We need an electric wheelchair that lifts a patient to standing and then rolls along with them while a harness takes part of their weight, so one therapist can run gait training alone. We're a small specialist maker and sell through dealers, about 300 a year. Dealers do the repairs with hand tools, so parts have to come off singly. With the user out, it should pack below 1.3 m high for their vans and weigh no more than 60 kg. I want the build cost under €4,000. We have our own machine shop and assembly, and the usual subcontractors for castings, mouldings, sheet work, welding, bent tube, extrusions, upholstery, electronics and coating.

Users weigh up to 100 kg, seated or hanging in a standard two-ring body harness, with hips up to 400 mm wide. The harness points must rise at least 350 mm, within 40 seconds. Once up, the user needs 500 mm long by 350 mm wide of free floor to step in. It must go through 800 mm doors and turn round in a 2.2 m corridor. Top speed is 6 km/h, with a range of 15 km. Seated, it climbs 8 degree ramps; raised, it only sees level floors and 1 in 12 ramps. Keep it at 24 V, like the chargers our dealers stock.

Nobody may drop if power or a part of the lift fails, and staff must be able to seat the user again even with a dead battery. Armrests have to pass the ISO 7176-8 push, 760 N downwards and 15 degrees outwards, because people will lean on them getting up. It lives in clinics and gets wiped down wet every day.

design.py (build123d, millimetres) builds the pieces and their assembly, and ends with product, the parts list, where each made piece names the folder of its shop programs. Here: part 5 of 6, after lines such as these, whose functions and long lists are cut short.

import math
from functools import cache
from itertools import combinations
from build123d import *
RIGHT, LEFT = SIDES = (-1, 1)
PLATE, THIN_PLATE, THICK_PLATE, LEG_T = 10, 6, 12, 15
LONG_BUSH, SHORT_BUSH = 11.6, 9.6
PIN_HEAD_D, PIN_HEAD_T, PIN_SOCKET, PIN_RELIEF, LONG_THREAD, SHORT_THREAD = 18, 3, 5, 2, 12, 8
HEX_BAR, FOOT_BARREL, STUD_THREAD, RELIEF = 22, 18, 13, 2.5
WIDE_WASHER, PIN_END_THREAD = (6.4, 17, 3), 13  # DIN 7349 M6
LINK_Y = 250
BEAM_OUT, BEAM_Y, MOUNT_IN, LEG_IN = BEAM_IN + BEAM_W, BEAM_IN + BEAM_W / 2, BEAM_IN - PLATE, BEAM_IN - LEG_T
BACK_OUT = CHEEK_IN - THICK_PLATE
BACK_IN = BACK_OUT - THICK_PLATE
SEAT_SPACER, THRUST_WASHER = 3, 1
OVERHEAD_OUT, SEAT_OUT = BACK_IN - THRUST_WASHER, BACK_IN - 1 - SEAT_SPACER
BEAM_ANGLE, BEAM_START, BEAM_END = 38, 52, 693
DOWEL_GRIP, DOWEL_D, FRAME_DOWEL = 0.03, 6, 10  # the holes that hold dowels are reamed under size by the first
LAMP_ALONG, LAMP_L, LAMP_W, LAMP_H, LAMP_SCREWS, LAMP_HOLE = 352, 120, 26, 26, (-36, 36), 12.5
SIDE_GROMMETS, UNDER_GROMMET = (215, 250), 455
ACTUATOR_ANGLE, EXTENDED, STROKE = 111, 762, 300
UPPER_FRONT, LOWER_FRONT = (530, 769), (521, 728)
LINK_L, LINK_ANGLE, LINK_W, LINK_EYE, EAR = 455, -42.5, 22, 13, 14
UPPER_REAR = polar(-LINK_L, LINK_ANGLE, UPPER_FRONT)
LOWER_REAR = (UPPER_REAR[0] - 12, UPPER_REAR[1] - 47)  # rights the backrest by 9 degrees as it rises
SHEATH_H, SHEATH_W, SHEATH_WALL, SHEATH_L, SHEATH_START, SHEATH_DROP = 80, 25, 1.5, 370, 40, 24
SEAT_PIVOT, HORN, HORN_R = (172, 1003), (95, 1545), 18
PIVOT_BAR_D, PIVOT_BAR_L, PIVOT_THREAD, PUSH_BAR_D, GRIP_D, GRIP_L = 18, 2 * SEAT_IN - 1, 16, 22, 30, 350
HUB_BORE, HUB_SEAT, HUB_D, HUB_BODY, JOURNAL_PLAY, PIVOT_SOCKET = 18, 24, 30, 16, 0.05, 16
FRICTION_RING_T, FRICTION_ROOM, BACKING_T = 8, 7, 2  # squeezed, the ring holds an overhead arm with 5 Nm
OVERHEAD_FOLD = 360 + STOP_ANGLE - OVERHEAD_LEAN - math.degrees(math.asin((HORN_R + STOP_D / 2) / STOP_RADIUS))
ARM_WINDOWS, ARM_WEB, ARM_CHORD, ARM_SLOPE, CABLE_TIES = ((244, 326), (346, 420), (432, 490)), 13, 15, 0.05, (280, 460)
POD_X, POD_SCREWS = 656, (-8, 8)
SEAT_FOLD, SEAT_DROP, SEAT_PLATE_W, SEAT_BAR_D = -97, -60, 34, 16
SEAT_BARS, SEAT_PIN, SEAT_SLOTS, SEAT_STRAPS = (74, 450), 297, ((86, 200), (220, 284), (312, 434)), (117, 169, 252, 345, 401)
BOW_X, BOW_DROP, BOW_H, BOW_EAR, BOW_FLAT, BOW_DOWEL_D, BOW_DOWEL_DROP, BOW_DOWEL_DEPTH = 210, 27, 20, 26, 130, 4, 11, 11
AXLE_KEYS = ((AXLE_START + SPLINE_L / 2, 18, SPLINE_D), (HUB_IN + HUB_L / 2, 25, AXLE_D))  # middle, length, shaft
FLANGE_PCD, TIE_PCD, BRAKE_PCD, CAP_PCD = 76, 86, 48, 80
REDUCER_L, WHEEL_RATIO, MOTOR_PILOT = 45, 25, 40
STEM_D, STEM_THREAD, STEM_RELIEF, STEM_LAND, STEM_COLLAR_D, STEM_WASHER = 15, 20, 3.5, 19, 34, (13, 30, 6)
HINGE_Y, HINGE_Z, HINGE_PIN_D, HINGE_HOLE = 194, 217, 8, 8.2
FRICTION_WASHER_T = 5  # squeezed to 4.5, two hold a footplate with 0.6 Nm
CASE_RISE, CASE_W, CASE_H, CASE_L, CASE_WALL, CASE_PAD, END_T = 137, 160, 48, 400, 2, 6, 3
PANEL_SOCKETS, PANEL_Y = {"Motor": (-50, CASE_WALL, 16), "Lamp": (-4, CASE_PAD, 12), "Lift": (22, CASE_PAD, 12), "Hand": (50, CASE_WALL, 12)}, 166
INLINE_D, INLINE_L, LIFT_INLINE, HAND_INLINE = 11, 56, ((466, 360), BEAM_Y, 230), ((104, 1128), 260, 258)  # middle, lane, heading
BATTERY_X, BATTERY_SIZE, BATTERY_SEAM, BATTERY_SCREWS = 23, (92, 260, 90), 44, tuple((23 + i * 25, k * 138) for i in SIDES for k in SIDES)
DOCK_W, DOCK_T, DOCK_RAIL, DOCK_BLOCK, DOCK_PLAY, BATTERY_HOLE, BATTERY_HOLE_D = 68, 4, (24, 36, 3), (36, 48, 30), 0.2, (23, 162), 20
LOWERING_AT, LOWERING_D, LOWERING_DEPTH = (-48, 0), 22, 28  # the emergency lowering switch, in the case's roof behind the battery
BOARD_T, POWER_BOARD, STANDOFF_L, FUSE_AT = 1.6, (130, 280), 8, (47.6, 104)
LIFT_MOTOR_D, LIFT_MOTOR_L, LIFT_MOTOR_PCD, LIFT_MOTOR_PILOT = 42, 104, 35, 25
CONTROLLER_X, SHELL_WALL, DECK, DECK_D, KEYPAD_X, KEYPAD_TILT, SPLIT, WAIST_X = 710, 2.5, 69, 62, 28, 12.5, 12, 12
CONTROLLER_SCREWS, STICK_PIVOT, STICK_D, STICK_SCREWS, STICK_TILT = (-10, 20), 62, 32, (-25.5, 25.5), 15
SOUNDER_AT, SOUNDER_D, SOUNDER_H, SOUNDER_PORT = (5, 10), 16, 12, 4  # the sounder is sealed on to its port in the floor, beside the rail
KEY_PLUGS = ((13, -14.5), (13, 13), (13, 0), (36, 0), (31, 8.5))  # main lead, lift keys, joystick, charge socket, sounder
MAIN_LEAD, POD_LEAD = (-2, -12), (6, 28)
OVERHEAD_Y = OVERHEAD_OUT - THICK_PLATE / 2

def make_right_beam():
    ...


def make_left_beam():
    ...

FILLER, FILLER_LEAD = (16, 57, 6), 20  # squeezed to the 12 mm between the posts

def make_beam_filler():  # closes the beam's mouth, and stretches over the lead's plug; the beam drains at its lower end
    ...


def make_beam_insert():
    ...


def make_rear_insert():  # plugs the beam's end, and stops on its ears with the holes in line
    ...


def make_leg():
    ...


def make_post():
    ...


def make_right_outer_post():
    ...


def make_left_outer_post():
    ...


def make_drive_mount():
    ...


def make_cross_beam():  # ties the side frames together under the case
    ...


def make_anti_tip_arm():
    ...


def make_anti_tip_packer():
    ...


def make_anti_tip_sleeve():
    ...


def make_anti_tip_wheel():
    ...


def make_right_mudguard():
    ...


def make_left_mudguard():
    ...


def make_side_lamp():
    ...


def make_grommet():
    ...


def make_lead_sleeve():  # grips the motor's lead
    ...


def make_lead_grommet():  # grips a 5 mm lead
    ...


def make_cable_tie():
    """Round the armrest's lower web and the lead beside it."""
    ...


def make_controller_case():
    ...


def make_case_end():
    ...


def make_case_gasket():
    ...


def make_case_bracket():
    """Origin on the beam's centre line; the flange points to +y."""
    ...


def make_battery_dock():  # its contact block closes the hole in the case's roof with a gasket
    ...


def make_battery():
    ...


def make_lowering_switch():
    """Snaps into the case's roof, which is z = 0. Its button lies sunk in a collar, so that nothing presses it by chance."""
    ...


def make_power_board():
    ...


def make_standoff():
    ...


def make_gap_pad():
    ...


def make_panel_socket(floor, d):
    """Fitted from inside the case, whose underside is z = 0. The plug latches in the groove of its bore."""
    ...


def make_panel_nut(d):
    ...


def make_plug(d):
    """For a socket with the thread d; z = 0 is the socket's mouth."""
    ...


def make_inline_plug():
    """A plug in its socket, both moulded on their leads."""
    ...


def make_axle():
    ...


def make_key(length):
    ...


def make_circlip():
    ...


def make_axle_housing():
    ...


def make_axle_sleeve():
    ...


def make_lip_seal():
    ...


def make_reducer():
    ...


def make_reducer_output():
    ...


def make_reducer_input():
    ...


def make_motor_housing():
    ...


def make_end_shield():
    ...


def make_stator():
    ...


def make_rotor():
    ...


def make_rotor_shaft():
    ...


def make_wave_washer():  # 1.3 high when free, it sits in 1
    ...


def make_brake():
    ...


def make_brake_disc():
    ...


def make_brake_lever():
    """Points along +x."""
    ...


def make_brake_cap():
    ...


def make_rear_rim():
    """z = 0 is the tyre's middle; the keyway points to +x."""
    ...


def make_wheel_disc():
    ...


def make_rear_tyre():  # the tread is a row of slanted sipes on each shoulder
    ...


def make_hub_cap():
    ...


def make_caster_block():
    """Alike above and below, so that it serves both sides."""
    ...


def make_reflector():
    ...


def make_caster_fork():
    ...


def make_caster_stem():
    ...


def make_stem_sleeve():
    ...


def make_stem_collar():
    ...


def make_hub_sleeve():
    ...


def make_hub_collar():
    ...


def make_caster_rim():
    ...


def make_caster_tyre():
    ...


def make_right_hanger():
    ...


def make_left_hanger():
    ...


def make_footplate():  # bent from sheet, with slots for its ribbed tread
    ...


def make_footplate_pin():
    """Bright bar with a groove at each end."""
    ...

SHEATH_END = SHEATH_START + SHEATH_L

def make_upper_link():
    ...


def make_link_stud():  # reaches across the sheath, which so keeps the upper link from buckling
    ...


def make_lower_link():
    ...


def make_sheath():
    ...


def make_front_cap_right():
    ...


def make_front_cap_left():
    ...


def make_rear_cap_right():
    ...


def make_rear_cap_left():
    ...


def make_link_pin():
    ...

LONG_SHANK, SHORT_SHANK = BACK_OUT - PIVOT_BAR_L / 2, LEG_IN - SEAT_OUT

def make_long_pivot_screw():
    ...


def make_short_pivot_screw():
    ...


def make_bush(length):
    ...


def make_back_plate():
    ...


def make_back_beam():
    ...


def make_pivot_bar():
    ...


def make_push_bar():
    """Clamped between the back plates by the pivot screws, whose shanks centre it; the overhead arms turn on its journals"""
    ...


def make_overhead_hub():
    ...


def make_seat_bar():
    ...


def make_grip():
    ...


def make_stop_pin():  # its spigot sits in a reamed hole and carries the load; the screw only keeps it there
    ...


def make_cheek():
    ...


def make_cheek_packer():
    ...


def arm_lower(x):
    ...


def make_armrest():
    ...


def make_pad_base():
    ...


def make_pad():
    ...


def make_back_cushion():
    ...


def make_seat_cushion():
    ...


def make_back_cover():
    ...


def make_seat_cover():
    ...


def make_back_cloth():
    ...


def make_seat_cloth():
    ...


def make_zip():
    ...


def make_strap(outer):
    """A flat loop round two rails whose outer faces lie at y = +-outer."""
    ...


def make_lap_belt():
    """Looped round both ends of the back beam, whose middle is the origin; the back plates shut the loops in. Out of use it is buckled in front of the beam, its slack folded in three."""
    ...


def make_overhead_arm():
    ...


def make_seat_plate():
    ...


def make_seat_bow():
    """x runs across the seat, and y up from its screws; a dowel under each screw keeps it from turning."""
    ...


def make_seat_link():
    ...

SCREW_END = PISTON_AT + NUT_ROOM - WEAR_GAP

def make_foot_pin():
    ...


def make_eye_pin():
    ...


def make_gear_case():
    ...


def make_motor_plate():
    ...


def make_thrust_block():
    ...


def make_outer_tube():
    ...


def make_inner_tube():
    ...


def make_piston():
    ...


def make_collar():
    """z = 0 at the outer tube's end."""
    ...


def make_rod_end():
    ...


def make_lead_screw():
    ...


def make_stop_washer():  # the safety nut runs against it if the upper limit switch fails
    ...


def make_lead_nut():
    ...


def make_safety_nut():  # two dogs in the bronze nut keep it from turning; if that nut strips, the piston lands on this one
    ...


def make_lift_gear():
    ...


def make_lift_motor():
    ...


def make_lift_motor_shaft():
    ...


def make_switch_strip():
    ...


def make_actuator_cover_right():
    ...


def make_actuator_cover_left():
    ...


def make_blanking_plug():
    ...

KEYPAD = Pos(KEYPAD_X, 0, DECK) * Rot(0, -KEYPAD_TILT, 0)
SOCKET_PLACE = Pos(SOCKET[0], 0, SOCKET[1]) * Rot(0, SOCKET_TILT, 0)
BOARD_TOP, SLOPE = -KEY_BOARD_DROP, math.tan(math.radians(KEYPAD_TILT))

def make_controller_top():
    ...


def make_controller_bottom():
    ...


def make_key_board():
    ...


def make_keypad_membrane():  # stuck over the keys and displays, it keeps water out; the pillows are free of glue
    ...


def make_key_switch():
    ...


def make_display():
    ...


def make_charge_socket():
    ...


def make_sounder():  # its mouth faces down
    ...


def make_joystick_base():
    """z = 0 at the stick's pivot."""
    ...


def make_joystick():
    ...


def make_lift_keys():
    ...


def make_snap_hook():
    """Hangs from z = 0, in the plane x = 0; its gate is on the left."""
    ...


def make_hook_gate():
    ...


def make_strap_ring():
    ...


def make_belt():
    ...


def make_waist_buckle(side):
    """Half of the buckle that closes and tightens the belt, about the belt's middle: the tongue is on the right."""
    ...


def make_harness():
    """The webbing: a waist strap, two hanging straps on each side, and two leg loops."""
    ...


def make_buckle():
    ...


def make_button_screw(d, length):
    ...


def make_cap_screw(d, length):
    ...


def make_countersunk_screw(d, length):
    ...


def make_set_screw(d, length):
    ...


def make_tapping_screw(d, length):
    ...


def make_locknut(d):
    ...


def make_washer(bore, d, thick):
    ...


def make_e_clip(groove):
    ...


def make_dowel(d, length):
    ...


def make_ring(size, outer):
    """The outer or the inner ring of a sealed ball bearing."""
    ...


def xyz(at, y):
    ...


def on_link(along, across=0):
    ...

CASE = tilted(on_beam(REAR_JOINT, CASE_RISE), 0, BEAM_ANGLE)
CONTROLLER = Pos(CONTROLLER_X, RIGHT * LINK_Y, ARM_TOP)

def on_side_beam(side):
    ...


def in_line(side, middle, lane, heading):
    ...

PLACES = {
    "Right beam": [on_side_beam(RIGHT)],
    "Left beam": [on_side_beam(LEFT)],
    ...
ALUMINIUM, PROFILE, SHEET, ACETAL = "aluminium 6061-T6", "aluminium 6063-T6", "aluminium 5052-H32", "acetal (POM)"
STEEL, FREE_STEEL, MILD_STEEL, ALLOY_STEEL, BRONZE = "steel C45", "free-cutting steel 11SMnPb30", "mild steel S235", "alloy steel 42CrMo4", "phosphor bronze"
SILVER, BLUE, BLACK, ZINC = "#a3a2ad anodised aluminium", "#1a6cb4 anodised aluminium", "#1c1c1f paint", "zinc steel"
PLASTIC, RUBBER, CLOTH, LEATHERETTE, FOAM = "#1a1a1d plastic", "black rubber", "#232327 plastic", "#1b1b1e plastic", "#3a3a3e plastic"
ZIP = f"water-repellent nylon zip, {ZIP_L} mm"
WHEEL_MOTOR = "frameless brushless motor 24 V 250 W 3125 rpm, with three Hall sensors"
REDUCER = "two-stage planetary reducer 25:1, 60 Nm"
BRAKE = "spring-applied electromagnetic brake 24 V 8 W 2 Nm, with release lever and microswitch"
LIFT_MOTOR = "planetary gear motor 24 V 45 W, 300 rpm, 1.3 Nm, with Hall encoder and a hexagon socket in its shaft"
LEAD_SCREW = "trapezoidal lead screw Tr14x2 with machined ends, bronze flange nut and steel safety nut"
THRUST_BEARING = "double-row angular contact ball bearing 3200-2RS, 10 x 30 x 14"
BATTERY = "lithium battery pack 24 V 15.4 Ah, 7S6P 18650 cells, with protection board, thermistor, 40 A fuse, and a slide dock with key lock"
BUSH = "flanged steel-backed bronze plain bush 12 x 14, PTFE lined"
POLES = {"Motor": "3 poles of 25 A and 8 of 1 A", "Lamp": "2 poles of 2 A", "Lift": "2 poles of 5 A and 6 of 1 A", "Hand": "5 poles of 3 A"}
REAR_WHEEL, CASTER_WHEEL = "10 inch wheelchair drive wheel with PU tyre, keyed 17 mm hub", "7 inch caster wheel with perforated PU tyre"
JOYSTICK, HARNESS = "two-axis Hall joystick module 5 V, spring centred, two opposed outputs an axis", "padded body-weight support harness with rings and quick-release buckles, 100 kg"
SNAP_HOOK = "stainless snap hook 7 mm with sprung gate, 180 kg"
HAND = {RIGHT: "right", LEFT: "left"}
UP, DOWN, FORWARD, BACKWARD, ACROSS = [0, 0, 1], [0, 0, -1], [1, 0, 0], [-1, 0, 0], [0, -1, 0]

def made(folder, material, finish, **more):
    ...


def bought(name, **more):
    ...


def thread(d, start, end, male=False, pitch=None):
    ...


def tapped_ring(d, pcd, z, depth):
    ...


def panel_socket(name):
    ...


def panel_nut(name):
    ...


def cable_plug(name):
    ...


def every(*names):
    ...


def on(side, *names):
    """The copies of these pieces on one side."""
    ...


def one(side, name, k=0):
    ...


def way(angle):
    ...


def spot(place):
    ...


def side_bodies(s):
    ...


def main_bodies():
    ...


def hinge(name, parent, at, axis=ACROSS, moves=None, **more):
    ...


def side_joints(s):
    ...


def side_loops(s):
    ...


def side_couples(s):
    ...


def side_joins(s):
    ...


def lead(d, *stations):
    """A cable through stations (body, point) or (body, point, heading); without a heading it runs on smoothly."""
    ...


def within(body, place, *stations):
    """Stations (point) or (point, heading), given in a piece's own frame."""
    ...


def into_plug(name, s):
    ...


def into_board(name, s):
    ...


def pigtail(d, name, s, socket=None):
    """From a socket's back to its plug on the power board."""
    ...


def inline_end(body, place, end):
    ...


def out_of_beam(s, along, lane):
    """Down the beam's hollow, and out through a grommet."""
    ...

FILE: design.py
def main_cables():
    y, keypad, plug = RIGHT * LINK_Y, CONTROLLER * KEYPAD, BOARD_TOP - BOARD_T - 3
    between = lambda a, b: xyz(((a[0] + b[0]) / 2, (a[1] + b[1]) / 2), y)
    battery, inline = within("frame", CASE, ((*BATTERY_HOLE, CASE_H), DOWN), ((*BATTERY_HOLE, CASE_H - CASE_PAD), DOWN)), in_line(RIGHT, *HAND_INLINE)
    hand = [*within("backrest", keypad, ((KEY_PLUGS[0][0], KEY_PLUGS[0][1], plug), DOWN)), *within("backrest", CONTROLLER, (12, -15, 31), ((*MAIN_LEAD, 8), DOWN), ((*MAIN_LEAD, -6), DOWN))]
    arm = [("backrest", xyz(at, y - out)) for at, out in (((660, 1168), 15), ((570, 1160), 15), *(((x, arm_lower(x) + ARM_WEB / 2), THICK_PLATE / 2 + 2.7) for x in (CABLE_TIES[1] + 15, CABLE_TIES[1] - 15, CABLE_TIES[0] + 15, CABLE_TIES[0] - 15)),
                                                          ((225, 1172), 17), ((175, 1200), 17), ((128, 1190), 15))]
    links = [("backrest", xyz((114, 1066), y - 3)), ("backrest", between(UPPER_REAR, LOWER_REAR)), *(("right lift arm", xyz(on_link(along, -18), y), way(LINK_ANGLE)) for along in (-SHEATH_END + 15, -SHEATH_START - 15)),
             ("frame", between(UPPER_FRONT, LOWER_FRONT)), ("frame", xyz((574, 690), y)), ("frame", xyz((572, 612), y))]
    beam_way = within("frame", on_side_beam(RIGHT), ((BEAM_END + 2, BEAM_Y - LINK_Y, FILLER_LEAD), BACKWARD), ((BEAM_END - 20, BEAM_Y - LINK_Y, FILLER_LEAD), BACKWARD), ((LAMP_ALONG + 70, 6, 20), BACKWARD), ((LAMP_ALONG - 20, 6, 12), BACKWARD))
    keys = within("backrest", CONTROLLER, ((POD_X + 13.2 - CONTROLLER_X, *POD_LEAD), FORWARD), ((-22, *POD_LEAD), FORWARD), (18, 13, 36))
    stick = within("backrest", CONTROLLER, ((STICK_D / 2, -3, 42), FORWARD))
    charge = within("backrest", CONTROLLER * SOCKET_PLACE, ((0, 0, -15), DOWN))
    to_plug = lambda k: within("backrest", keypad, ((*KEY_PLUGS[k], plug), UP))
    horn = within("backrest", CONTROLLER, ((*SOUNDER_AT, SHELL_WALL + SOUNDER_H), UP), (24, 9, 25), (48, 9, 44))
    lowering = within("frame", CASE, (24, 144, 38), (20, 116, 39), (8, 76, 39), (-14, 26, 36), ((LOWERING_AT[0] + LOWERING_D / 2 - 0.5, 0, 30), BACKWARD))
    return [lead(3, *battery, *lowering), lead(2, *horn, *to_plug(4)),
            lead(6, *battery, *into_board("Battery", LEFT)), lead(3, *keys, *to_plug(1)), lead(2.5, *stick, *to_plug(2)), lead(2.5, *charge, *to_plug(3)),
            lead(5, *hand, *arm, *inline_end("backrest", inline, -1)), pigtail(3, "Hand", RIGHT),
            lead(5, *inline_end("backrest", inline, 1), *links, *beam_way, *out_of_beam(RIGHT, SIDE_GROMMETS[1], (0, 8)), *into_plug("Hand", RIGHT))]


if __name__ == "__main__":
    assembly = Compound(children=[
        *[at * make_right_beam() for at in PLACES["Right beam"]],  # Right beam
        *[at * make_left_beam() for at in PLACES["Left beam"]],  # Left beam
        *[at * make_beam_insert() for at in PLACES["Beam insert"]],  # Beam insert
        *[at * make_rear_insert() for at in PLACES["Rear insert"]],  # Rear insert
        *[at * make_post() for at in PLACES["Post"]],  # Post
        *[at * make_right_outer_post() for at in PLACES["Right outer post"]],  # Right outer post
        *[at * make_left_outer_post() for at in PLACES["Left outer post"]],  # Left outer post
        *[at * make_countersunk_screw(6, 16) for at in PLACES["Post screw"]],  # Post screw
        *[at * make_dowel(DOWEL_D, 24) for at in PLACES["Post dowel"]],  # Post dowel
        *[at * make_leg() for at in PLACES["Leg"]],  # Leg
        *[at * make_dowel(FRAME_DOWEL, 40) for at in PLACES["Leg dowel"]],  # Leg dowel
        *[at * make_button_screw(8, 35) for at in PLACES["Leg screw"]],  # Leg screw
        *[at * make_drive_mount() for at in PLACES["Drive mount"]],  # Drive mount
        *[at * make_dowel(FRAME_DOWEL, 24) for at in PLACES["Mount dowel"]],  # Mount dowel
        *[at * make_case_bracket() for at in PLACES["Case bracket"]],  # Case bracket
        *[at * make_button_screw(8, 30) for at in PLACES["Mount screw"]],  # Mount screw
        *[at * make_cross_beam() for at in PLACES["Cross beam"]],  # Cross beam
        *[at * make_button_screw(6, 30) for at in PLACES["Cross beam screw"]],  # Cross beam screw
        *[at * make_dowel(DOWEL_D, 24) for at in PLACES["Cross beam dowel"]],  # Cross beam dowel
        *[at * make_beam_filler() for at in PLACES["Beam filler"]],  # Beam filler
        *[at * make_grommet() for at in PLACES["Grommet"]],  # Grommet
        *[at * make_side_lamp() for at in PLACES["Side lamp"]],  # Side lamp
        *[at * make_tapping_screw(3.5, 16) for at in PLACES["Lamp screw"]],  # Lamp screw
        *[at * make_right_mudguard() for at in PLACES["Right mudguard"]],  # Right mudguard
        *[at * make_left_mudguard() for at in PLACES["Left mudguard"]],  # Left mudguard
        *[at * make_tapping_screw(4.2, 9.5) for at in PLACES["Mudguard screw"]],  # Mudguard screw
        *[at * make_anti_tip_arm() for at in PLACES["Anti-tip arm"]],  # Anti-tip arm
        *[at * make_anti_tip_packer() for at in PLACES["Anti-tip packer"]],  # Anti-tip packer
        *[at * make_anti_tip_sleeve() for at in PLACES["Anti-tip sleeve"]],  # Anti-tip sleeve
        *[at * make_anti_tip_wheel() for at in PLACES["Anti-tip wheel"]],  # Anti-tip wheel
        *[at * make_button_screw(6, 40) for at in PLACES["Anti-tip screw"]],  # Anti-tip screw
        *[at * make_locknut(6) for at in PLACES["Anti-tip nut"]],  # Anti-tip nut
        *[at * make_controller_case() for at in PLACES["Controller case"]],  # Controller case
        *[at * make_case_gasket() for at in PLACES["Case gasket"]],  # Case gasket
        *[at * make_case_end() for at in PLACES["Case end"]],  # Case end
        *[at * make_button_screw(4, 12) for at in PLACES["Case end screw"]],  # Case end screw
        *[at * make_cap_screw(6, 12) for at in PLACES["Case screw"]],  # Case screw
        *[at * make_panel_socket(*PANEL_SOCKETS["Motor"][1:]) for at in PLACES["Motor socket"]],  # Motor socket
        *[at * make_plug(PANEL_SOCKETS["Motor"][2]) for at in PLACES["Motor plug"]],  # Motor plug
        *[at * make_panel_socket(*PANEL_SOCKETS["Lamp"][1:]) for at in PLACES["Lamp socket"]],  # Lamp socket
        *[at * make_plug(PANEL_SOCKETS["Lamp"][2]) for at in PLACES["Lamp plug"]],  # Lamp plug
        *[at * make_panel_socket(*PANEL_SOCKETS["Lift"][1:]) for at in PLACES["Lift socket"]],  # Lift socket
        *[at * make_plug(PANEL_SOCKETS["Lift"][2]) for at in PLACES["Lift plug"]],  # Lift plug
        *[at * make_panel_socket(*PANEL_SOCKETS["Hand"][1:]) for at in PLACES["Hand socket"]],  # Hand socket
        *[at * make_plug(PANEL_SOCKETS["Hand"][2]) for at in PLACES["Hand plug"]],  # Hand plug
        *[at * make_panel_nut(PANEL_SOCKETS["Motor"][2]) for at in PLACES["Motor socket nut"]],  # Motor socket nut
        *[at * make_panel_nut(PANEL_SOCKETS["Lift"][2]) for at in PLACES["Socket nut"]],  # Socket nut
        *[at * make_inline_plug() for at in PLACES["Lift lead connector"]],  # Lift lead connector
        *[at * make_inline_plug() for at in PLACES["Hand lead connector"]],  # Hand lead connector
        *[at * make_power_board() for at in PLACES["Power board"]],  # Power board
        *[at * make_gap_pad() for at in PLACES["Gap pad"]],  # Gap pad
        *[at * make_standoff() for at in PLACES["Standoff"]],  # Standoff
        *[at * make_button_screw(3, 5) for at in PLACES["Board screw"]],  # Board screw
        *[at * make_button_screw(3, 6) for at in PLACES["Standoff screw"]],  # Standoff screw
        *[at * make_battery() for at in PLACES["Battery"]],  # Battery
        *[at * make_battery_dock() for at in PLACES["Battery dock"]],  # Battery dock
        *[at * make_countersunk_screw(5, 10) for at in PLACES["Battery screw"]],  # Battery screw
        *[at * make_lowering_switch() for at in PLACES["Lowering switch"]],  # Lowering switch
        *[at * make_axle_housing() for at in PLACES["Axle housing"]],  # Axle housing
        *[at * make_ring("6003", True) for at in PLACES["Axle bearing outer"]],  # Axle bearing outer
        *[at * make_ring("6003", False) for at in PLACES["Axle bearing inner"]],  # Axle bearing inner
        *[at * make_axle_sleeve() for at in PLACES["Axle sleeve"]],  # Axle sleeve
        *[at * make_lip_seal() for at in PLACES["Lip seal"]],  # Lip seal
        *[at * make_axle() for at in PLACES["Axle"]],  # Axle
        *[at * make_circlip() for at in PLACES["Circlip"]],  # Circlip

        *[at * make_key(AXLE_KEYS[0][1]) for at in PLACES["Reducer key"]],  # Reducer key
        *[at * make_key(AXLE_KEYS[1][1]) for at in PLACES["Wheel key"]],  # Wheel key
        *[at * make_reducer() for at in PLACES["Reducer"]],  # Reducer
        *[at * make_reducer_output() for at in PLACES["Reducer output"]],  # Reducer output
        *[at * make_reducer_input() for at in PLACES["Reducer input"]],  # Reducer input
        *[at * make_cap_screw(6, 30) for at in PLACES["Flange screw"]],  # Flange screw
        *[at * make_motor_housing() for at in PLACES["Motor housing"]],  # Motor housing
        *[at * make_lead_sleeve() for at in PLACES["Lead sleeve"]],  # Lead sleeve
        *[at * make_stator() for at in PLACES["Stator"]],  # Stator
        *[at * make_rotor() for at in PLACES["Rotor"]],  # Rotor
        *[at * make_rotor_shaft() for at in PLACES["Rotor shaft"]],  # Rotor shaft
        *[at * make_ring("6000", True) for at in PLACES["Rotor bearing outer"]],  # Rotor bearing outer
        *[at * make_ring("6000", False) for at in PLACES["Rotor bearing inner"]],  # Rotor bearing inner
        *[at * make_wave_washer() for at in PLACES["Wave washer"]],  # Wave washer
        *[at * make_end_shield() for at in PLACES["End shield"]],  # End shield
        *[at * make_cap_screw(4, 80) for at in PLACES["Tie screw"]],  # Tie screw
        *[at * make_brake() for at in PLACES["Brake"]],  # Brake
        *[at * make_brake_disc() for at in PLACES["Brake disc"]],  # Brake disc
        *[at * make_brake_lever() for at in PLACES["Brake lever"]],  # Brake lever
        *[at * make_cap_screw(3, 30) for at in PLACES["Brake screw"]],  # Brake screw
        *[at * make_brake_cap() for at in PLACES["Brake cap"]],  # Brake cap
        *[at * make_button_screw(3, 8) for at in PLACES["Brake cap screw"]],  # Brake cap screw
        *[at * make_rear_rim() for at in PLACES["Rear rim"]],  # Rear rim
        *[at * make_rear_tyre() for at in PLACES["Rear tyre"]],  # Rear tyre
        *[at * make_wheel_disc() for at in PLACES["Wheel disc"]],  # Wheel disc
        *[at * make_washer(6.6, 22, 2) for at in PLACES["Wheel washer"]],  # Wheel washer
        *[at * make_button_screw(6, 16) for at in PLACES["Wheel screw"]],  # Wheel screw
        *[at * make_hub_cap() for at in PLACES["Hub cap"]],  # Hub cap
        *[at * make_caster_block() for at in PLACES["Caster block"]],  # Caster block
        *[at * make_reflector() for at in PLACES["Reflector"]],  # Reflector
        *[at * make_button_screw(8, 30) for at in PLACES["Block screw"]],  # Block screw
        *[at * make_dowel(DOWEL_D, 24) for at in PLACES["Block dowel"]],  # Block dowel
        *[at * make_ring("6002", True) for at in PLACES["Stem bearing outer"]],  # Stem bearing outer
        *[at * make_ring("6002", False) for at in PLACES["Stem bearing inner"]],  # Stem bearing inner
        *[at * make_stem_sleeve() for at in PLACES["Stem sleeve"]],  # Stem sleeve
        *[at * make_stem_collar() for at in PLACES["Stem collar"]],  # Stem collar
        *[at * make_caster_stem() for at in PLACES["Caster stem"]],  # Caster stem
        *[at * make_caster_fork() for at in PLACES["Caster fork"]],  # Caster fork
        *[at * make_washer(*STEM_WASHER) for at in PLACES["Stem washer"]],  # Stem washer
        *[at * make_locknut(12) for at in PLACES["Stem nut"]],  # Stem nut
        *[at * make_caster_rim() for at in PLACES["Caster rim"]],  # Caster rim
        *[at * make_caster_tyre() for at in PLACES["Caster tyre"]],  # Caster tyre
        *[at * make_ring("608", True) for at in PLACES["Hub bearing outer"]],  # Hub bearing outer
        *[at * make_ring("608", False) for at in PLACES["Hub bearing inner"]],  # Hub bearing inner
        *[at * make_hub_sleeve() for at in PLACES["Hub sleeve"]],  # Hub sleeve
        *[at * make_hub_collar() for at in PLACES["Hub collar"]],  # Hub collar
        *[at * make_button_screw(8, 70) for at in PLACES["Caster axle"]],  # Caster axle
        *[at * make_locknut(8) for at in PLACES["Caster axle nut"]],  # Caster axle nut
        *[at * make_right_hanger() for at in PLACES["Right hanger"]],  # Right hanger
        *[at * make_left_hanger() for at in PLACES["Left hanger"]],  # Left hanger
        *[at * make_button_screw(6, 16) for at in PLACES["Hanger screw"]],  # Hanger screw
        *[at * make_footplate() for at in PLACES["Footplate"]],  # Footplate
        *[at * make_washer(HINGE_PIN_D, 14, FRICTION_WASHER_T) for at in PLACES["Footplate washer"]],  # Footplate washer
        *[at * make_footplate_pin() for at in PLACES["Footplate pin"]],  # Footplate pin
        *[at * make_e_clip(6) for at in PLACES["Footplate clip"]],  # Footplate clip
        *[at * make_upper_link() for at in PLACES["Upper link"]],  # Upper link
        *[at * make_lower_link() for at in PLACES["Lower link"]],  # Lower link
        *[at * make_bush(LONG_BUSH) for at in PLACES["Link bush"]],  # Link bush
        *[at * make_link_pin() for at in PLACES["Link pin"]],  # Link pin
        *[at * make_e_clip(10) for at in PLACES["Link clip"]],  # Link clip
        *[at * make_link_stud() for at in PLACES["Link stud"]],  # Link stud
        *[at * make_sheath() for at in PLACES["Sheath"]],  # Sheath
        *[at * make_front_cap_right() for at in PLACES["Front cap right"]],  # Front cap right
        *[at * make_front_cap_left() for at in PLACES["Front cap left"]],  # Front cap left
        *[at * make_rear_cap_right() for at in PLACES["Rear cap right"]],  # Rear cap right
        *[at * make_rear_cap_left() for at in PLACES["Rear cap left"]],  # Rear cap left
        *[at * make_button_screw(4, 6) for at in PLACES["Cap screw"]],  # Cap screw
        *[at * make_back_plate() for at in PLACES["Back plate"]],  # Back plate
        *[at * make_back_beam() for at in PLACES["Back beam"]],  # Back beam
        *[at * make_button_screw(6, 25) for at in PLACES["Back beam screw"]],  # Back beam screw
        *[at * make_pivot_bar() for at in PLACES["Pivot bar"]],  # Pivot bar
        *[at * make_push_bar() for at in PLACES["Push bar"]],  # Push bar
        *[at * make_grip() for at in PLACES["Grip"]],  # Grip
        *[at * make_long_pivot_screw() for at in PLACES["Long pivot screw"]],  # Long pivot screw
        *[at * make_bush(SHORT_BUSH) for at in PLACES["Pivot bush"]],  # Pivot bush
        *[at * make_overhead_hub() for at in PLACES["Overhead hub"]],  # Overhead hub
        *[at * make_washer(HUB_BORE, HUB_D, THRUST_WASHER) for at in PLACES["Thrust washer"]],  # Thrust washer
        *[at * make_washer(HUB_BORE, HUB_D, BACKING_T) for at in PLACES["Backing washer"]],  # Backing washer
        *[at * make_washer(12.2, 18, SEAT_SPACER) for at in PLACES["Seat spacer"]],  # Seat spacer
        *[at * make_washer(HUB_BORE, HUB_D, FRICTION_RING_T) for at in PLACES["Friction ring"]],  # Friction ring
        *[at * make_stop_pin() for at in PLACES["Stop pin"]],  # Stop pin
        *[at * make_button_screw(6, 12) for at in PLACES["Stop screw"]],  # Stop screw
        *[at * make_cheek_packer() for at in PLACES["Cheek packer"]],  # Cheek packer
        *[at * make_cheek() for at in PLACES["Cheek"]],  # Cheek
        *[at * make_armrest() for at in PLACES["Armrest"]],  # Armrest
        *[at * make_button_screw(8, 60) for at in PLACES["Cheek bolt"]],  # Cheek bolt
        *[at * make_dowel(FRAME_DOWEL, 45) for at in PLACES["Cheek dowel"]],  # Cheek dowel
        *[at * make_button_screw(8, 35) for at in PLACES["Armrest bolt"]],  # Armrest bolt
        *[at * make_locknut(8) for at in PLACES["Cheek nut"]],  # Cheek nut
        *[at * make_pad_base() for at in PLACES["Pad base"]],  # Pad base
        *[at * make_pad() for at in PLACES["Pad"]],  # Pad
        *[at * make_cap_screw(4, 50) for at in PLACES["Long pad screw"]],  # Long pad screw
        *[at * make_countersunk_screw(4, 25) for at in PLACES["Pad screw"]],  # Pad screw
        *[at * make_strap(BACK_OUT) for at in PLACES["Back strap"]],  # Back strap
        *[at * make_lap_belt() for at in PLACES["Lap belt"]],  # Lap belt
        *[at * make_back_cloth() for at in PLACES["Back cloth"]],  # Back cloth
        *[at * make_back_cushion() for at in PLACES["Back cushion"]],  # Back cushion
        *[at * make_back_cover() for at in PLACES["Back cover"]],  # Back cover
        *[at * make_zip() for at in PLACES["Back zip"]],  # Back zip
        *[at * make_overhead_arm() for at in PLACES["Overhead arm"]],  # Overhead arm
        *[at * make_snap_hook() for at in PLACES["Snap hook"]],  # Snap hook
        *[at * make_hook_gate() for at in PLACES["Hook gate"]],  # Hook gate
        *[at * make_strap_ring() for at in PLACES["Strap ring"]],  # Strap ring
        *[at * make_harness() for at in PLACES["Harness"]],  # Harness
        *[at * make_belt() for at in PLACES["Belt"]],  # Belt
        *[at * make_buckle() for at in PLACES["Buckle"]],  # Buckle
        *[at * make_waist_buckle(LEFT) for at in PLACES["Waist buckle"]],  # Waist buckle
        *[at * make_waist_buckle(RIGHT) for at in PLACES["Waist buckle tongue"]],  # Waist buckle tongue
        *[at * make_seat_plate() for at in PLACES["Seat plate"]],  # Seat plate
        *[at * make_seat_bar() for at in PLACES["Seat bar"]],  # Seat bar
        *[at * make_seat_bow() for at in PLACES["Seat bow"]],  # Seat bow
        *[at * make_dowel(BOW_DOWEL_D, 20) for at in PLACES["Seat bow dowel"]],  # Seat bow dowel
        *[at * make_button_screw(6, 25) for at in PLACES["Seat bar screw"]],  # Seat bar screw
        *[at * make_strap(SEAT_OUT) for at in PLACES["Seat strap"]],  # Seat strap
        *[at * make_seat_cloth() for at in PLACES["Seat cloth"]],  # Seat cloth
        *[at * make_seat_cushion() for at in PLACES["Seat cushion"]],  # Seat cushion
        *[at * make_seat_cover() for at in PLACES["Seat cover"]],  # Seat cover
        *[at * make_zip() for at in PLACES["Seat zip"]],  # Seat zip
        *[at * make_seat_link() for at in PLACES["Seat link"]],  # Seat link
        *[at * make_bush(SHORT_BUSH) for at in PLACES["Seat link bush"]],  # Seat link bush
        *[at * make_short_pivot_screw() for at in PLACES["Short pivot screw"]],  # Short pivot screw
        *[at * make_foot_pin() for at in PLACES["Foot pin"]],  # Foot pin
        *[at * make_eye_pin() for at in PLACES["Eye pin"]],  # Eye pin
        *[at * make_washer(10.5, 20, 2) for at in PLACES["Pin washer"]],  # Pin washer
        *[at * make_locknut(10) for at in PLACES["Pin nut"]],  # Pin nut
        *[at * make_washer(*WIDE_WASHER) for at in PLACES["Wide washer"]],  # Wide washer
        *[at * make_button_screw(6, 12) for at in PLACES["Pin screw"]],  # Pin screw
        *[at * make_bush(SHORT_BUSH) for at in PLACES["Lug bush"]],  # Lug bush
        *[at * make_gear_case() for at in PLACES["Gear case"]],  # Gear case
        *[at * make_cap_screw(4, 30) for at in PLACES["Gear case screw"]],  # Gear case screw
        *[at * make_motor_plate() for at in PLACES["Motor plate"]],  # Motor plate
        *[at * make_thrust_block() for at in PLACES["Thrust block"]],  # Thrust block
        *[at * make_cap_screw(4, 12) for at in PLACES["Thrust screw"]],  # Thrust screw
        *[at * make_dowel(3, 12) for at in PLACES["Thrust dowel"]],  # Thrust dowel
        *[at * make_ring("3200", True) for at in PLACES["Thrust bearing outer"]],  # Thrust bearing outer
        *[at * make_ring("3200", False) for at in PLACES["Thrust bearing inner"]],  # Thrust bearing inner
        *[at * make_lead_screw() for at in PLACES["Lead screw"]],  # Lead screw
        *[at * make_stop_washer() for at in PLACES["Stop washer"]],  # Stop washer
        *[at * make_cap_screw(5, 12) for at in PLACES["Stop washer screw"]],  # Stop washer screw
        *[at * make_e_clip(8) for at in PLACES["Screw clip"]],  # Screw clip
        *[at * make_lift_gear() for at in PLACES["Lift gear"]],  # Lift gear
        *[at * make_set_screw(4, 6) for at in PLACES["Gear set screw"]],  # Gear set screw
        *[at * make_lift_motor() for at in PLACES["Lift motor"]],  # Lift motor
        *[at * make_lift_motor_shaft() for at in PLACES["Lift motor shaft"]],  # Lift motor shaft
        *[at * make_cap_screw(4, 10) for at in PLACES["Lift motor screw"]],  # Lift motor screw
        *[at * make_outer_tube() for at in PLACES["Outer tube"]],  # Outer tube
        *[at * make_button_screw(4, 8) for at in PLACES["Tube screw"]],  # Tube screw
        *[at * make_switch_strip() for at in PLACES["Switch strip"]],  # Switch strip
        *[at * make_collar() for at in PLACES["Collar"]],  # Collar
        *[at * make_cap_screw(2, 5) for at in PLACES["Collar screw"]],  # Collar screw
        *[at * make_piston() for at in PLACES["Piston"]],  # Piston
        *[at * make_dowel(6, 3) for at in PLACES["Magnet"]],  # Magnet
        *[at * make_lead_nut() for at in PLACES["Lead nut"]],  # Lead nut
        *[at * make_safety_nut() for at in PLACES["Safety nut"]],  # Safety nut
        *[at * make_cap_screw(4, 16) for at in PLACES["Nut screw"]],  # Nut screw
        *[at * make_inner_tube() for at in PLACES["Inner tube"]],  # Inner tube
        *[at * make_dowel(3, 32) for at in PLACES["Piston dowel"]],  # Piston dowel
        *[at * make_rod_end() for at in PLACES["Rod end"]],  # Rod end
        *[at * make_dowel(5, 32) for at in PLACES["Rod end dowel"]],  # Rod end dowel
        *[at * make_actuator_cover_right() for at in PLACES["Actuator cover right"]],  # Actuator cover right
        *[at * make_actuator_cover_left() for at in PLACES["Actuator cover left"]],  # Actuator cover left
        *[at * make_button_screw(4, 8) for at in PLACES["Cover screw"]],  # Cover screw
        *[at * make_tapping_screw(3.5, 16) for at in PLACES["Cover tie screw"]],  # Cover tie screw
        *[at * make_lead_grommet() for at in PLACES["Lead grommet"]],  # Lead grommet
        *[at * make_blanking_plug() for at in PLACES["Blanking plug"]],  # Blanking plug
        *[at * make_controller_bottom() for at in PLACES["Controller bottom"]],  # Controller bottom
        *[at * make_controller_top() for at in PLACES["Controller top"]],  # Controller top
        *[at * make_lead_grommet() for at in PLACES["Controller grommet"]],  # Controller grommet
        *[at * make_cable_tie() for at in PLACES["Cable tie"]],  # Cable tie
        *[at * make_tapping_screw(4.2, 32) for at in PLACES["Controller screw"]],  # Controller screw
        *[at * make_tapping_screw(2.9, 9.5) for at in PLACES["Shell screw"]],  # Shell screw
        *[at * make_key_board() for at in PLACES["Key board"]],  # Key board
        *[at * make_tapping_screw(2.2, 6.5) for at in PLACES["Key board screw"]],  # Key board screw
        *[at * make_key_switch() for at in PLACES["Key switch"]],  # Key switch
        *[at * make_display() for at in PLACES["Display"]],  # Display
        *[at * make_keypad_membrane() for at in PLACES["Keypad membrane"]],  # Keypad membrane
        *[at * make_charge_socket() for at in PLACES["Charge socket"]],  # Charge socket
        *[at * make_sounder() for at in PLACES["Sounder"]],  # Sounder
        *[at * make_joystick_base() for at in PLACES["Joystick base"]],  # Joystick base
        *[at * make_joystick() for at in PLACES["Joystick"]],  # Joystick
        *[at * make_tapping_screw(2.9, 9.5) for at in PLACES["Joystick screw"]],  # Joystick screw
        *[at * make_lift_keys() for at in PLACES["Lift keys"]],  # Lift keys
        *[at * make_countersunk_screw(4, 25) for at in PLACES["Lift keys screw"]],  # Lift keys screw
    ])

    product = {
        "name": "Gait rehabilitation wheelchair",
        "yearly": 300,  # a small lot: the frame is cut from plate and bolted
        "pieces": {
            "Right beam": made("right_beam", PROFILE, SILVER),
            "Left beam": made("left_beam", PROFILE, SILVER),
            "Beam insert": made("beam_insert", ALUMINIUM, SILVER),
            "Rear insert": made("rear_insert", ALUMINIUM, SILVER),
            "Post": made("post", ALUMINIUM, SILVER),
            "Right outer post": made("right_outer_post", ALUMINIUM, SILVER),
            "Left outer post": made("left_outer_post", ALUMINIUM, SILVER),
            "Post screw": bought("ISO10642 M6x16", finish=ZINC),
            "Post dowel": bought("ISO2338 6x24"),
            "Leg": made("leg", ALUMINIUM, SILVER, threads=[thread(8, (0, 0, 0), (0, 0, LEG_T))]),
            "Leg dowel": bought("ISO2338 10x40"),
            "Leg screw": bought("ISO7380 M8x35", finish=ZINC),
            "Drive mount": made("drive_mount", ALUMINIUM, SILVER),
            "Mount dowel": bought("ISO2338 10x24"),
            "Case bracket": made("case_bracket", SHEET, BLACK),
            "Mount screw": bought("ISO7380 M8x30", finish=ZINC),
            "Cross beam": made("cross_beam", PROFILE, "#1c1c1f anodised aluminium"),
            "Cross beam screw": bought("ISO7380 M6x30", finish=ZINC),
            "Cross beam dowel": bought("ISO2338 6x24"),
            "Beam filler": made("beam_filler", "foam", RUBBER),
            "Grommet": bought("slit rubber grommet for a 13 mm hole", material="rubber", finish=RUBBER),
            "Side lamp": bought("red LED side marker lamp 24 V 0.5 W", material="PC", finish="#a5121c plastic", grams=45),
            "Lamp screw": bought("TAPPING 3.5x16", finish=ZINC),
            "Right mudguard": made("right_mudguard", SHEET, BLACK),
            "Left mudguard": made("left_mudguard", SHEET, BLACK),
            "Mudguard screw": bought("TAPPING 4.2x9.5", finish=ZINC),
            "Anti-tip arm": made("anti_tip_arm", ALUMINIUM, SILVER),
            "Anti-tip packer": made("anti_tip_packer", ALUMINIUM, SILVER),
            "Anti-tip sleeve": made("anti_tip_sleeve", FREE_STEEL, ZINC),
            "Anti-tip wheel": bought("anti-tip roller 70 x 20, PU on nylon", material="PA6", finish=PLASTIC),
            "Anti-tip screw": bought("ISO7380 M6x40", finish=ZINC),
            "Anti-tip nut": bought("ISO7040 M6", finish=ZINC),
            "Controller case": made("controller_case", PROFILE, BLUE),
            "Case gasket": made("case_gasket", "foam", RUBBER),
            "Case end": made("case_end", SHEET, BLUE),
            "Case end screw": bought("ISO7380 M4x12", finish=ZINC),
            "Case screw": bought("ISO4762 M6x12", finish=ZINC),
            "Motor socket": panel_socket("Motor"),
            "Motor plug": cable_plug("Motor"),
            "Lamp socket": panel_socket("Lamp"),
            "Lamp plug": cable_plug("Lamp"),
            "Lift socket": panel_socket("Lift"),
            "Lift plug": cable_plug("Lift"),
            "Hand socket": panel_socket("Hand"),
            "Hand plug": cable_plug("Hand"),
            "Motor socket nut": panel_nut("Motor"),
            "Socket nut": panel_nut("Lift"),
            "Lift lead connector": bought(f"sealed in-line connector, keyed, {POLES['Lift']}", material="PA6", finish=PLASTIC),
            "Hand lead connector": bought(f"sealed in-line connector, keyed, {POLES['Hand']}", material="PA6", finish=PLASTIC),
            "Power board": made("power_board", "FR4", "green plastic"),
            "Gap pad": bought("thermal gap pad", material="silicone", finish="grey plastic"),
            "Standoff": bought("hexagon standoff M3 x 8, tapped through", material="brass", finish="brass", threads=[thread(3, (0, 0, 0), (0, 0, STANDOFF_L))]),
            "Board screw": bought("ISO7380 M3x5", finish=ZINC),
            "Standoff screw": bought("ISO7380 M3x6", finish=ZINC),
            "Battery": bought(BATTERY, material="ABS", finish="#25252b plastic", grams=2450),
            "Battery dock": bought(BATTERY, material="PA6", finish=PLASTIC, grams=150),
            "Battery screw": bought("ISO10642 M5x10", finish=ZINC),
            "Lowering switch": bought("sealed snap-in push switch 22 mm, hold-to-run, four changeover contacts 24 V 10 A, with pigtails and a 10 A in-line fuse",
                                      material="PA6", finish=PLASTIC, grams=45),
            "Axle housing": made("axle_housing", ALUMINIUM, SILVER),
            "Axle bearing outer": bought("BEARING 6003"),
            "Axle bearing inner": bought("BEARING 6003"),
            "Axle sleeve": made("axle_sleeve", FREE_STEEL, ZINC),
            "Lip seal": bought("shaft lip seal 22 x 35 x 7 NBR", material="rubber NBR", finish=RUBBER),
            "Axle": made("axle", STEEL, "steel"),
            "Circlip": bought("circlip DIN 471 17 x 1", material="spring steel", finish="blackened steel", flexible=True),
            "Reducer key": bought("parallel key DIN 6885 5 x 5 x 18", material="steel", finish="steel"),
            "Wheel key": bought("parallel key DIN 6885 5 x 5 x 25", material="steel", finish="steel"),
            "Reducer": bought(REDUCER, material="aluminium", finish=SILVER, grams=950,
                              threads=[*tapped_ring(6, FLANGE_PCD, REDUCER_L, -15), *tapped_ring(4, TIE_PCD, 0, 15)]),
            "Reducer output": bought(REDUCER, material="steel", finish="steel", grams=80),
            "Reducer input": bought(REDUCER, material="steel", finish="steel", grams=25),
            "Flange screw": bought("ISO4762 M6x30", finish=ZINC),
            "Motor housing": made("motor_housing", ALUMINIUM, SILVER),
            "Lead sleeve": bought("rubber strain relief sleeve for a 7 mm lead", material="rubber", finish=RUBBER),
            "Stator": bought(WHEEL_MOTOR, material="steel", finish="copper", grams=620),
            "Rotor": bought(WHEEL_MOTOR, material="steel", finish="steel", grams=250),
            "Rotor shaft": made("rotor_shaft", STEEL, "steel"),
            "Rotor bearing outer": bought("BEARING 6000"),
            "Rotor bearing inner": bought("BEARING 6000"),
            "Wave washer": bought("bearing preload wave washer for a 26 mm bore", material="spring steel", finish="steel", flexible=True),
            "End shield": made("end_shield", ALUMINIUM, SILVER),
            "Tie screw": bought("ISO4762 M4x80", finish=ZINC),
            "Brake": bought(BRAKE, material="steel", finish=ZINC, grams=280),
            "Brake disc": bought(BRAKE, material="steel", finish="steel", grams=35),
            "Brake lever": bought(BRAKE, material="PA6", finish="#d8261c plastic", grams=10),
            "Brake screw": bought("ISO4762 M3x30", finish=ZINC),
            "Brake cap": made("brake_cap", "ABS", PLASTIC),
            "Brake cap screw": bought("ISO7380 M3x8", finish=ZINC),
            "Rear rim": bought(REAR_WHEEL, material="aluminium", finish="#c4c8d0 paint", grams=650),
            "Rear tyre": bought(REAR_WHEEL, material="rubber", finish=RUBBER, grams=800),
            "Wheel disc": bought(REAR_WHEEL, material="PP", finish=PLASTIC),
            "Wheel washer": bought("wide washer ISO 7094 6.6 x 22 x 2", material="steel", finish=ZINC),
            "Wheel screw": bought("ISO7380 M6x16", finish=ZINC),
            "Hub cap": bought("wheel hub cap 44 mm", material="ABS", finish="#c4c8d0 paint"),
            "Caster block": made("caster_block", ALUMINIUM, SILVER),
            "Reflector": bought("red self-adhesive reflector strip", material="acrylic", finish="#e5202c plastic"),
            "Block screw": bought("ISO7380 M8x30", finish=ZINC),
            "Block dowel": bought("ISO2338 6x24"),
            "Stem bearing outer": bought("BEARING 6002"),
            "Stem bearing inner": bought("BEARING 6002"),
            "Stem sleeve": made("stem_sleeve", FREE_STEEL, ZINC),
            "Stem collar": made("stem_collar", ALUMINIUM, SILVER),
            "Caster stem": made("caster_stem", ALLOY_STEEL, ZINC, threads=[thread(12, (0, 0, 0), (0, 0, STEM_THREAD), male=True)]),
            "Caster fork": made("caster_fork", SHEET, SILVER),
            "Stem washer": bought("heavy washer DIN 7349 13 x 30 x 6", material="steel", finish=ZINC),
            "Stem nut": bought("ISO7040 M12", finish=ZINC),
            "Caster rim": bought(CASTER_WHEEL, material="aluminium", finish="#c4c8d0 paint", grams=230),
            "Caster tyre": bought(CASTER_WHEEL, material="rubber", finish=RUBBER, grams=420),
            "Hub bearing outer": bought("BEARING 608"),
            "Hub bearing inner": bought("BEARING 608"),
            "Hub sleeve": made("hub_sleeve", FREE_STEEL, ZINC),
            "Hub collar": made("hub_collar", FREE_STEEL, ZINC),
            "Caster axle": bought("ISO7380 M8x70", finish=ZINC),
            "Caster axle nut": bought("ISO7040 M8", finish=ZINC),
            "Right hanger": made("right_hanger", MILD_STEEL, BLACK),
            "Left hanger": made("left_hanger", MILD_STEEL, BLACK),
            "Hanger screw": bought("ISO7380 M6x16", finish=ZINC),
            "Footplate": made("footplate", SHEET, SILVER),
            "Footplate washer": bought("rubber friction washer 8 x 14 x 5, 70 Shore A", material="rubber", finish=RUBBER),
            "Footplate pin": made("footplate_pin", STEEL, ZINC),
            "Footplate clip": bought("DIN6799 6"),
            "Upper link": made("upper_link", ALUMINIUM, SILVER),
            "Lower link": made("lower_link", ALUMINIUM, SILVER),
            "Link bush": bought(f"{BUSH}, long", material="bronze", finish="brass"),
            "Link pin": made("link_pin", STEEL, ZINC),
            "Link clip": bought("DIN6799 10"),
            "Link stud": made("link_stud", ALUMINIUM, SILVER),
            "Sheath": made("sheath", PROFILE, SILVER),
            "Front cap right": made("front_cap_right", "ABS", PLASTIC),
            "Front cap left": made("front_cap_left", "ABS", PLASTIC),
            "Rear cap right": made("rear_cap_right", "ABS", PLASTIC),
            "Rear cap left": made("rear_cap_left", "ABS", PLASTIC),
            "Cap screw": bought("ISO7380 M4x6", finish="blackened steel"),
            "Back plate": made("back_plate", ALUMINIUM, SILVER),
            "Back beam": made("back_beam", PROFILE, SILVER),
            "Back beam screw": bought("ISO7380 M6x25", finish=ZINC),
            "Pivot bar": made("pivot_bar", ALUMINIUM, SILVER, threads=[thread(8, (0, 0, s * PIVOT_BAR_L / 2), (0, 0, s * (PIVOT_BAR_L / 2 - PIVOT_THREAD))) for s in SIDES]),
            "Push bar": made("push_bar", ALUMINIUM, SILVER,
                             threads=[thread(8, (0, 0, s * (BACK_IN - PIVOT_SOCKET)), (0, 0, s * (BACK_IN - PIVOT_SOCKET - PIVOT_THREAD))) for s in SIDES]),
            "Grip": bought("foam handle grip 22 x 30", material="foam", finish=RUBBER, grams=30),
            "Long pivot screw": made("long_pivot_screw", STEEL, ZINC, threads=[thread(8, (0, 0, -LONG_SHANK - PIN_RELIEF), (0, 0, -LONG_SHANK - PIN_RELIEF - LONG_THREAD), male=True)]),
            "Pivot bush": bought(f"{BUSH}, short", material="bronze", finish="brass"),
            "Overhead hub": made("overhead_hub", BRONZE, "bronze"),
            "Thrust washer": bought("bronze thrust washer 18 x 30 x 1", material="bronze", finish="brass"),
            "Backing washer": bought("support washer 18 x 30 x 2", material="steel", finish=ZINC),
            "Seat spacer": bought("nylon spacer 12.2 x 18 x 3", material="PA6", finish=PLASTIC),
            "Friction ring": bought("polyurethane friction ring 18 x 30 x 8, 80 Shore A", material="rubber", finish=RUBBER),
            "Stop pin": made("stop_pin", STEEL, ZINC),
            "Stop screw": bought("ISO7380 M6x12", finish=ZINC),
            "Cheek packer": made("cheek_packer", ALUMINIUM, SILVER),
            "Cheek": made("cheek", ALUMINIUM, SILVER),
            "Armrest": made("armrest", ALUMINIUM, SILVER),
            "Cheek bolt": bought("ISO7380 M8x60", finish=ZINC),
            "Cheek dowel": bought("ISO2338 10x45"),
            "Armrest bolt": bought("ISO7380 M8x35", finish=ZINC),
            "Cheek nut": bought("ISO7040 M8", finish=ZINC),
            "Pad base": made("pad_base", ALUMINIUM, SILVER),
            "Pad": made("pad", "foam", "#1b1b1e plastic"),
            "Long pad screw": bought("ISO4762 M4x50", finish=ZINC),
            "Pad screw": bought("ISO10642 M4x25", finish=ZINC),
            "Back strap": bought("hook-and-loop tension strap, 50 mm webbing, for the backrest", material="fabric", finish=CLOTH, grams=60),
            "Lap belt": bought("wheelchair lap belt, 38 mm coated webbing, with push-button buckle, keepers and looped ends", material="fabric", finish=CLOTH, grams=200),
            "Back cloth": made("back_cloth", "fabric", CLOTH),
            "Back cushion": made("back_cushion", "foam", FOAM),
            "Back cover": made("back_cover", "fabric", LEATHERETTE),
            "Back zip": bought(ZIP, material="fabric", finish=CLOTH, grams=5),
            "Overhead arm": made("overhead_arm", ALUMINIUM, SILVER),
            "Snap hook": bought(SNAP_HOOK, material="stainless steel", finish="chrome"),
            "Hook gate": bought(SNAP_HOOK, material="stainless steel", finish="chrome"),
            "Strap ring": bought(HARNESS, material="stainless steel", finish="chrome"),
            "Harness": bought(HARNESS, material="fabric", finish=CLOTH, grams=450),
            "Belt": bought(HARNESS, material="fabric", finish="#4b4c52 plastic", grams=600),
            "Buckle": bought(HARNESS, material="aluminium", finish="chrome"),
            "Waist buckle": bought(HARNESS, material="acetal (POM)", finish=PLASTIC),
            "Waist buckle tongue": bought(HARNESS, material="acetal (POM)", finish=PLASTIC),
            "Seat plate": made("seat_plate", ALUMINIUM, SILVER, threads=[thread(8, (SEAT_PIN, SEAT_DROP, 0), (SEAT_PIN, SEAT_DROP, PLATE))]),
            "Seat bar": made("seat_bar", ALUMINIUM, SILVER),
            "Seat bow": made("seat_bow", ALUMINIUM, SILVER),
            "Seat bow dowel": bought("ISO2338 4x20"),
            "Seat bar screw": bought("ISO7380 M6x25", finish=ZINC),
            "Seat strap": bought("hook-and-loop tension strap, 50 mm webbing, for the seat", material="fabric", finish=CLOTH, grams=60),
            "Seat cloth": made("seat_cloth", "fabric", CLOTH),
            "Seat cushion": made("seat_cushion", "foam", FOAM),
            "Seat cover": made("seat_cover", "fabric", LEATHERETTE),
            "Seat zip": bought(ZIP, material="fabric", finish=CLOTH, grams=5),
            "Seat link": made("seat_link", ALUMINIUM, SILVER),
            "Seat link bush": bought(f"{BUSH}, short", material="bronze", finish="brass"),
            "Short pivot screw": made("short_pivot_screw", STEEL, ZINC, threads=[thread(8, (0, 0, -SHORT_SHANK - PIN_RELIEF), (0, 0, -SHORT_SHANK - PIN_RELIEF - SHORT_THREAD), male=True)]),
            "Foot pin": made("foot_pin", STEEL, ZINC, threads=[thread(10, (0, 0, 0), (0, 0, STUD_THREAD), male=True)]),
            "Eye pin": made("eye_pin", STEEL, ZINC, threads=[thread(10, (0, 0, 0), (0, 0, STUD_THREAD), male=True)]),
            "Pin washer": bought("ISO7089 M10"),
            "Pin nut": bought("ISO7040 M10", finish=ZINC),
            "Wide washer": bought("heavy washer DIN 7349 6.4 x 17 x 3", material="steel", finish=ZINC),
            "Pin screw": bought("ISO7380 M6x12", finish=ZINC),
            "Lug bush": bought(f"{BUSH}, short", material="bronze", finish="brass"),
            "Gear case": made("gear_case", ALUMINIUM, SILVER),
            "Gear case screw": bought("ISO4762 M4x30", finish=ZINC),
            "Motor plate": made("motor_plate", MILD_STEEL, ZINC),
            "Thrust block": made("thrust_block", ALUMINIUM, SILVER),
            "Thrust screw": bought("ISO4762 M4x12", finish=ZINC),
            "Thrust dowel": bought("ISO2338 3x12"),
            "Thrust bearing outer": bought(THRUST_BEARING, material="steel", finish="steel", grams=35),
            "Thrust bearing inner": bought(THRUST_BEARING, material="steel", finish="steel", grams=15),
            "Lead screw": bought(LEAD_SCREW, material="steel", finish="steel", grams=375, threads=[thread(5, (0, 0, SCREW_END), (0, 0, SCREW_END - 11))]),
            "Stop washer": made("stop_washer", FREE_STEEL, ZINC),
            "Stop washer screw": bought("ISO4762 M5x12", finish=ZINC),
            "Screw clip": bought("DIN6799 8"),
            "Lift gear": made("lift_gear", STEEL, "steel"),
            "Gear set screw": bought("ISO4026 M4x6", finish=ZINC),
            "Lift motor": bought(LIFT_MOTOR, material="steel", finish=ZINC, grams=560, threads=tapped_ring(4, LIFT_MOTOR_PCD, 0, 8)),
            "Lift motor shaft": bought(LIFT_MOTOR, material="steel", finish="steel", grams=20),
            "Lift motor screw": bought("ISO4762 M4x10", finish=ZINC),
            "Outer tube": made("outer_tube", PROFILE, SILVER),
            "Tube screw": bought("ISO7380 M4x8", finish=ZINC),
            "Switch strip": bought("limit switch strip with two reed switches, self-adhesive", material="FR4", finish="green plastic", grams=8),
            "Collar": made("collar", ACETAL, PLASTIC),
            "Collar screw": bought("ISO4762 M2x5", finish="blackened steel"),
            "Piston": made("piston", ACETAL, PLASTIC),
            "Magnet": bought("MAGNET 6x3"),
            "Lead nut": bought(LEAD_SCREW, material="bronze", finish="brass", grams=70),
            "Safety nut": bought(LEAD_SCREW, material="steel", finish="steel"),
            "Nut screw": bought("ISO4762 M4x16", finish=ZINC),
            "Inner tube": made("inner_tube", PROFILE, SILVER),
            "Piston dowel": bought("ISO2338 3x32"),
            "Rod end": made("rod_end", ALUMINIUM, "#1c1c1f anodised aluminium"),
            "Rod end dowel": bought("ISO2338 5x32"),
            "Actuator cover right": made("actuator_cover_right", "ABS", PLASTIC),
            "Actuator cover left": made("actuator_cover_left", "ABS", PLASTIC),
            "Cover screw": bought("ISO7380 M4x8", finish="blackened steel"),
            "Cover tie screw": bought("TAPPING 3.5x16", finish=ZINC),
            "Lead grommet": bought("rubber strain relief grommet for a 5 mm lead", material="rubber", finish=RUBBER),
            "Blanking plug": bought("snap-in blanking plug for a 27 mm hole", material="PA6", finish=PLASTIC),
            "Controller bottom": made("controller_bottom", "ABS", "#2a2b2f plastic"),
            "Controller top": made("controller_top", "ABS", "#2a2b2f plastic"),
            "Controller grommet": bought("rubber strain relief grommet for a 5 mm lead", material="rubber", finish=RUBBER),
            "Cable tie": bought("nylon cable tie 3.6 x 100", material="PA6", finish=PLASTIC, flexible=True),
            "Controller screw": bought("TAPPING 4.2x32", finish=ZINC),
            "Shell screw": bought("TAPPING 2.9x9.5", finish="blackened steel"),
            "Key board": made("key_board", "FR4", "green plastic"),
            "Key board screw": bought("TAPPING 2.2x6.5", finish=ZINC),
            "Key switch": bought("tactile key switch 6 x 6 with round cap, 12 V 50 mA", material="PA6", finish="#4a4d55 plastic", grams=1),
            "Display": bought("LED bar display, 5 segments", material="PC", finish="#d8502a plastic", grams=1),
            "Keypad membrane": made("keypad_membrane", "PC", "clear"),
            "Charge socket": bought("three-pin charging socket 24 V 5 A, snap-in", material="PA6", finish=PLASTIC, grams=12),
            "Sounder": bought("sealed magnetic sounder 16 mm, 24 V 30 mA, 92 dB(A) at 10 cm, IP67, with lead", material="PA6", finish=PLASTIC, grams=5),
            "Joystick base": bought(JOYSTICK, material="PA6", finish=PLASTIC, grams=55),
            "Joystick": bought(JOYSTICK, material="PA6", finish=RUBBER, grams=25),
            "Joystick screw": bought("TAPPING 2.9x9.5", finish="blackened steel"),
            "Lift keys": bought("hand switch with two hold-to-run keys, 5 V", material="ABS", finish=PLASTIC, grams=35,
                                threads=[thread(4, (x, 0, 0), (x, 0, 9)) for x in POD_SCREWS]),
            "Lift keys screw": bought("ISO10642 M4x25", finish=ZINC),
        },
        "bodies": {"frame": ["Controller case-1"], **main_bodies(), **side_bodies(RIGHT), **side_bodies(LEFT)},

        # Screws that go into metal without a locknut, and the gears' set screws, are set in medium thread locker; the hand controller's shells close on a bead of sealant
        "joins": [*side_joins(RIGHT), *side_joins(LEFT), ["Grip-1", "Push bar-1", "press"], ["Charge socket-1", "Controller bottom-1", "snap"],
                  ["Lowering switch-1", "Controller case-1", "snap"], ["Sounder-1", "Controller bottom-1", "glue"],
                  *([plug, socket, "snap"] for name in PANEL_SOCKETS for plug, socket in zip(every(f"{name} plug"), every(f"{name} socket"))),
                  ["Keypad membrane-1", "Controller top-1", "glue"],
                  *([copy, "Key board-1", "solder"] for copy in every("Key switch", "Display")), ["Gap pad-1", "Power board-1", "glue"],
                  *([copy, "Armrest-1", "tie"] for copy in every("Cable tie")),
                  *([copy, f"{part} cloth-1", "sew"] for part in ("Back", "Seat") for copy in every(f"{part} strap")),
                  *([f"{part} {name}-1", f"{part} cloth-1", "sew"] for part in ("Back", "Seat") for name in ("cover", "zip")), *([copy, "Harness-1", "tie"] for copy in every("Strap ring"))],
        "joints": [*side_joints(RIGHT), *side_joints(LEFT),
                   hinge("backrest", "right lift arm", xyz(UPPER_REAR, RIGHT * LINK_Y)),
                   hinge("seat", "backrest", xyz(SEAT_PIVOT, RIGHT * OVERHEAD_Y)),
                   *(hinge(f"{HAND[s]} overhead arm", "backrest", xyz(HORN, s * OVERHEAD_Y), range=[0, OVERHEAD_FOLD], holds_by=on(s, "Friction ring", "Overhead hub")) for s in SIDES),
                   {"name": "joystick", "type": "ball", "on": "backrest", "moves": "joystick", "at": spot(PLACES["Joystick"][0]), "axis": UP,
                    "range": [-STICK_TILT, STICK_TILT], "holds_by": ["Joystick-1", "Joystick base-1"]},
                   {"name": "battery", "type": "slide", "on": "frame", "moves": "battery", "at": spot(CASE * Pos(BATTERY_X, 0, CASE_H + DOCK_T + DOCK_RAIL[2])), "axis": ACROSS,
                    "range": [0, BATTERY_SIZE[1]], "comes_out": True, "holds_by": ["Battery-1", "Battery dock-1"]}],
        "loops": [*side_loops(RIGHT), *side_loops(LEFT)],
        "couples": [*side_couples(RIGHT), *side_couples(LEFT)],
        # The lift's reed switches stop its motors 2 mm before these stops
        "stops": [stop for s in SIDES for stop in (
            {"joint": f"{HAND[s]} lift", "at": 0, "between": on(s, "Safety nut", "Stop washer")},
            {"joint": f"{HAND[s]} lift", "at": -STROKE, "between": on(s, "Rod end", "Collar")},
            {"joint": f"{HAND[s]} overhead arm", "at": 0, "between": on(s, "Overhead arm", "Stop pin")},
            {"joint": f"{HAND[s]} overhead arm", "at": OVERHEAD_FOLD, "between": on(s, "Overhead arm", "Stop pin")},
            {"joint": f"{HAND[s]} footplate", "at": 0, "between": [one(s, "Footplate"), f"{HAND[s].title()} hanger-1"]})]
        + [{"joint": "battery", "at": 0, "between": ["Battery-1", "Battery dock-1"]}],
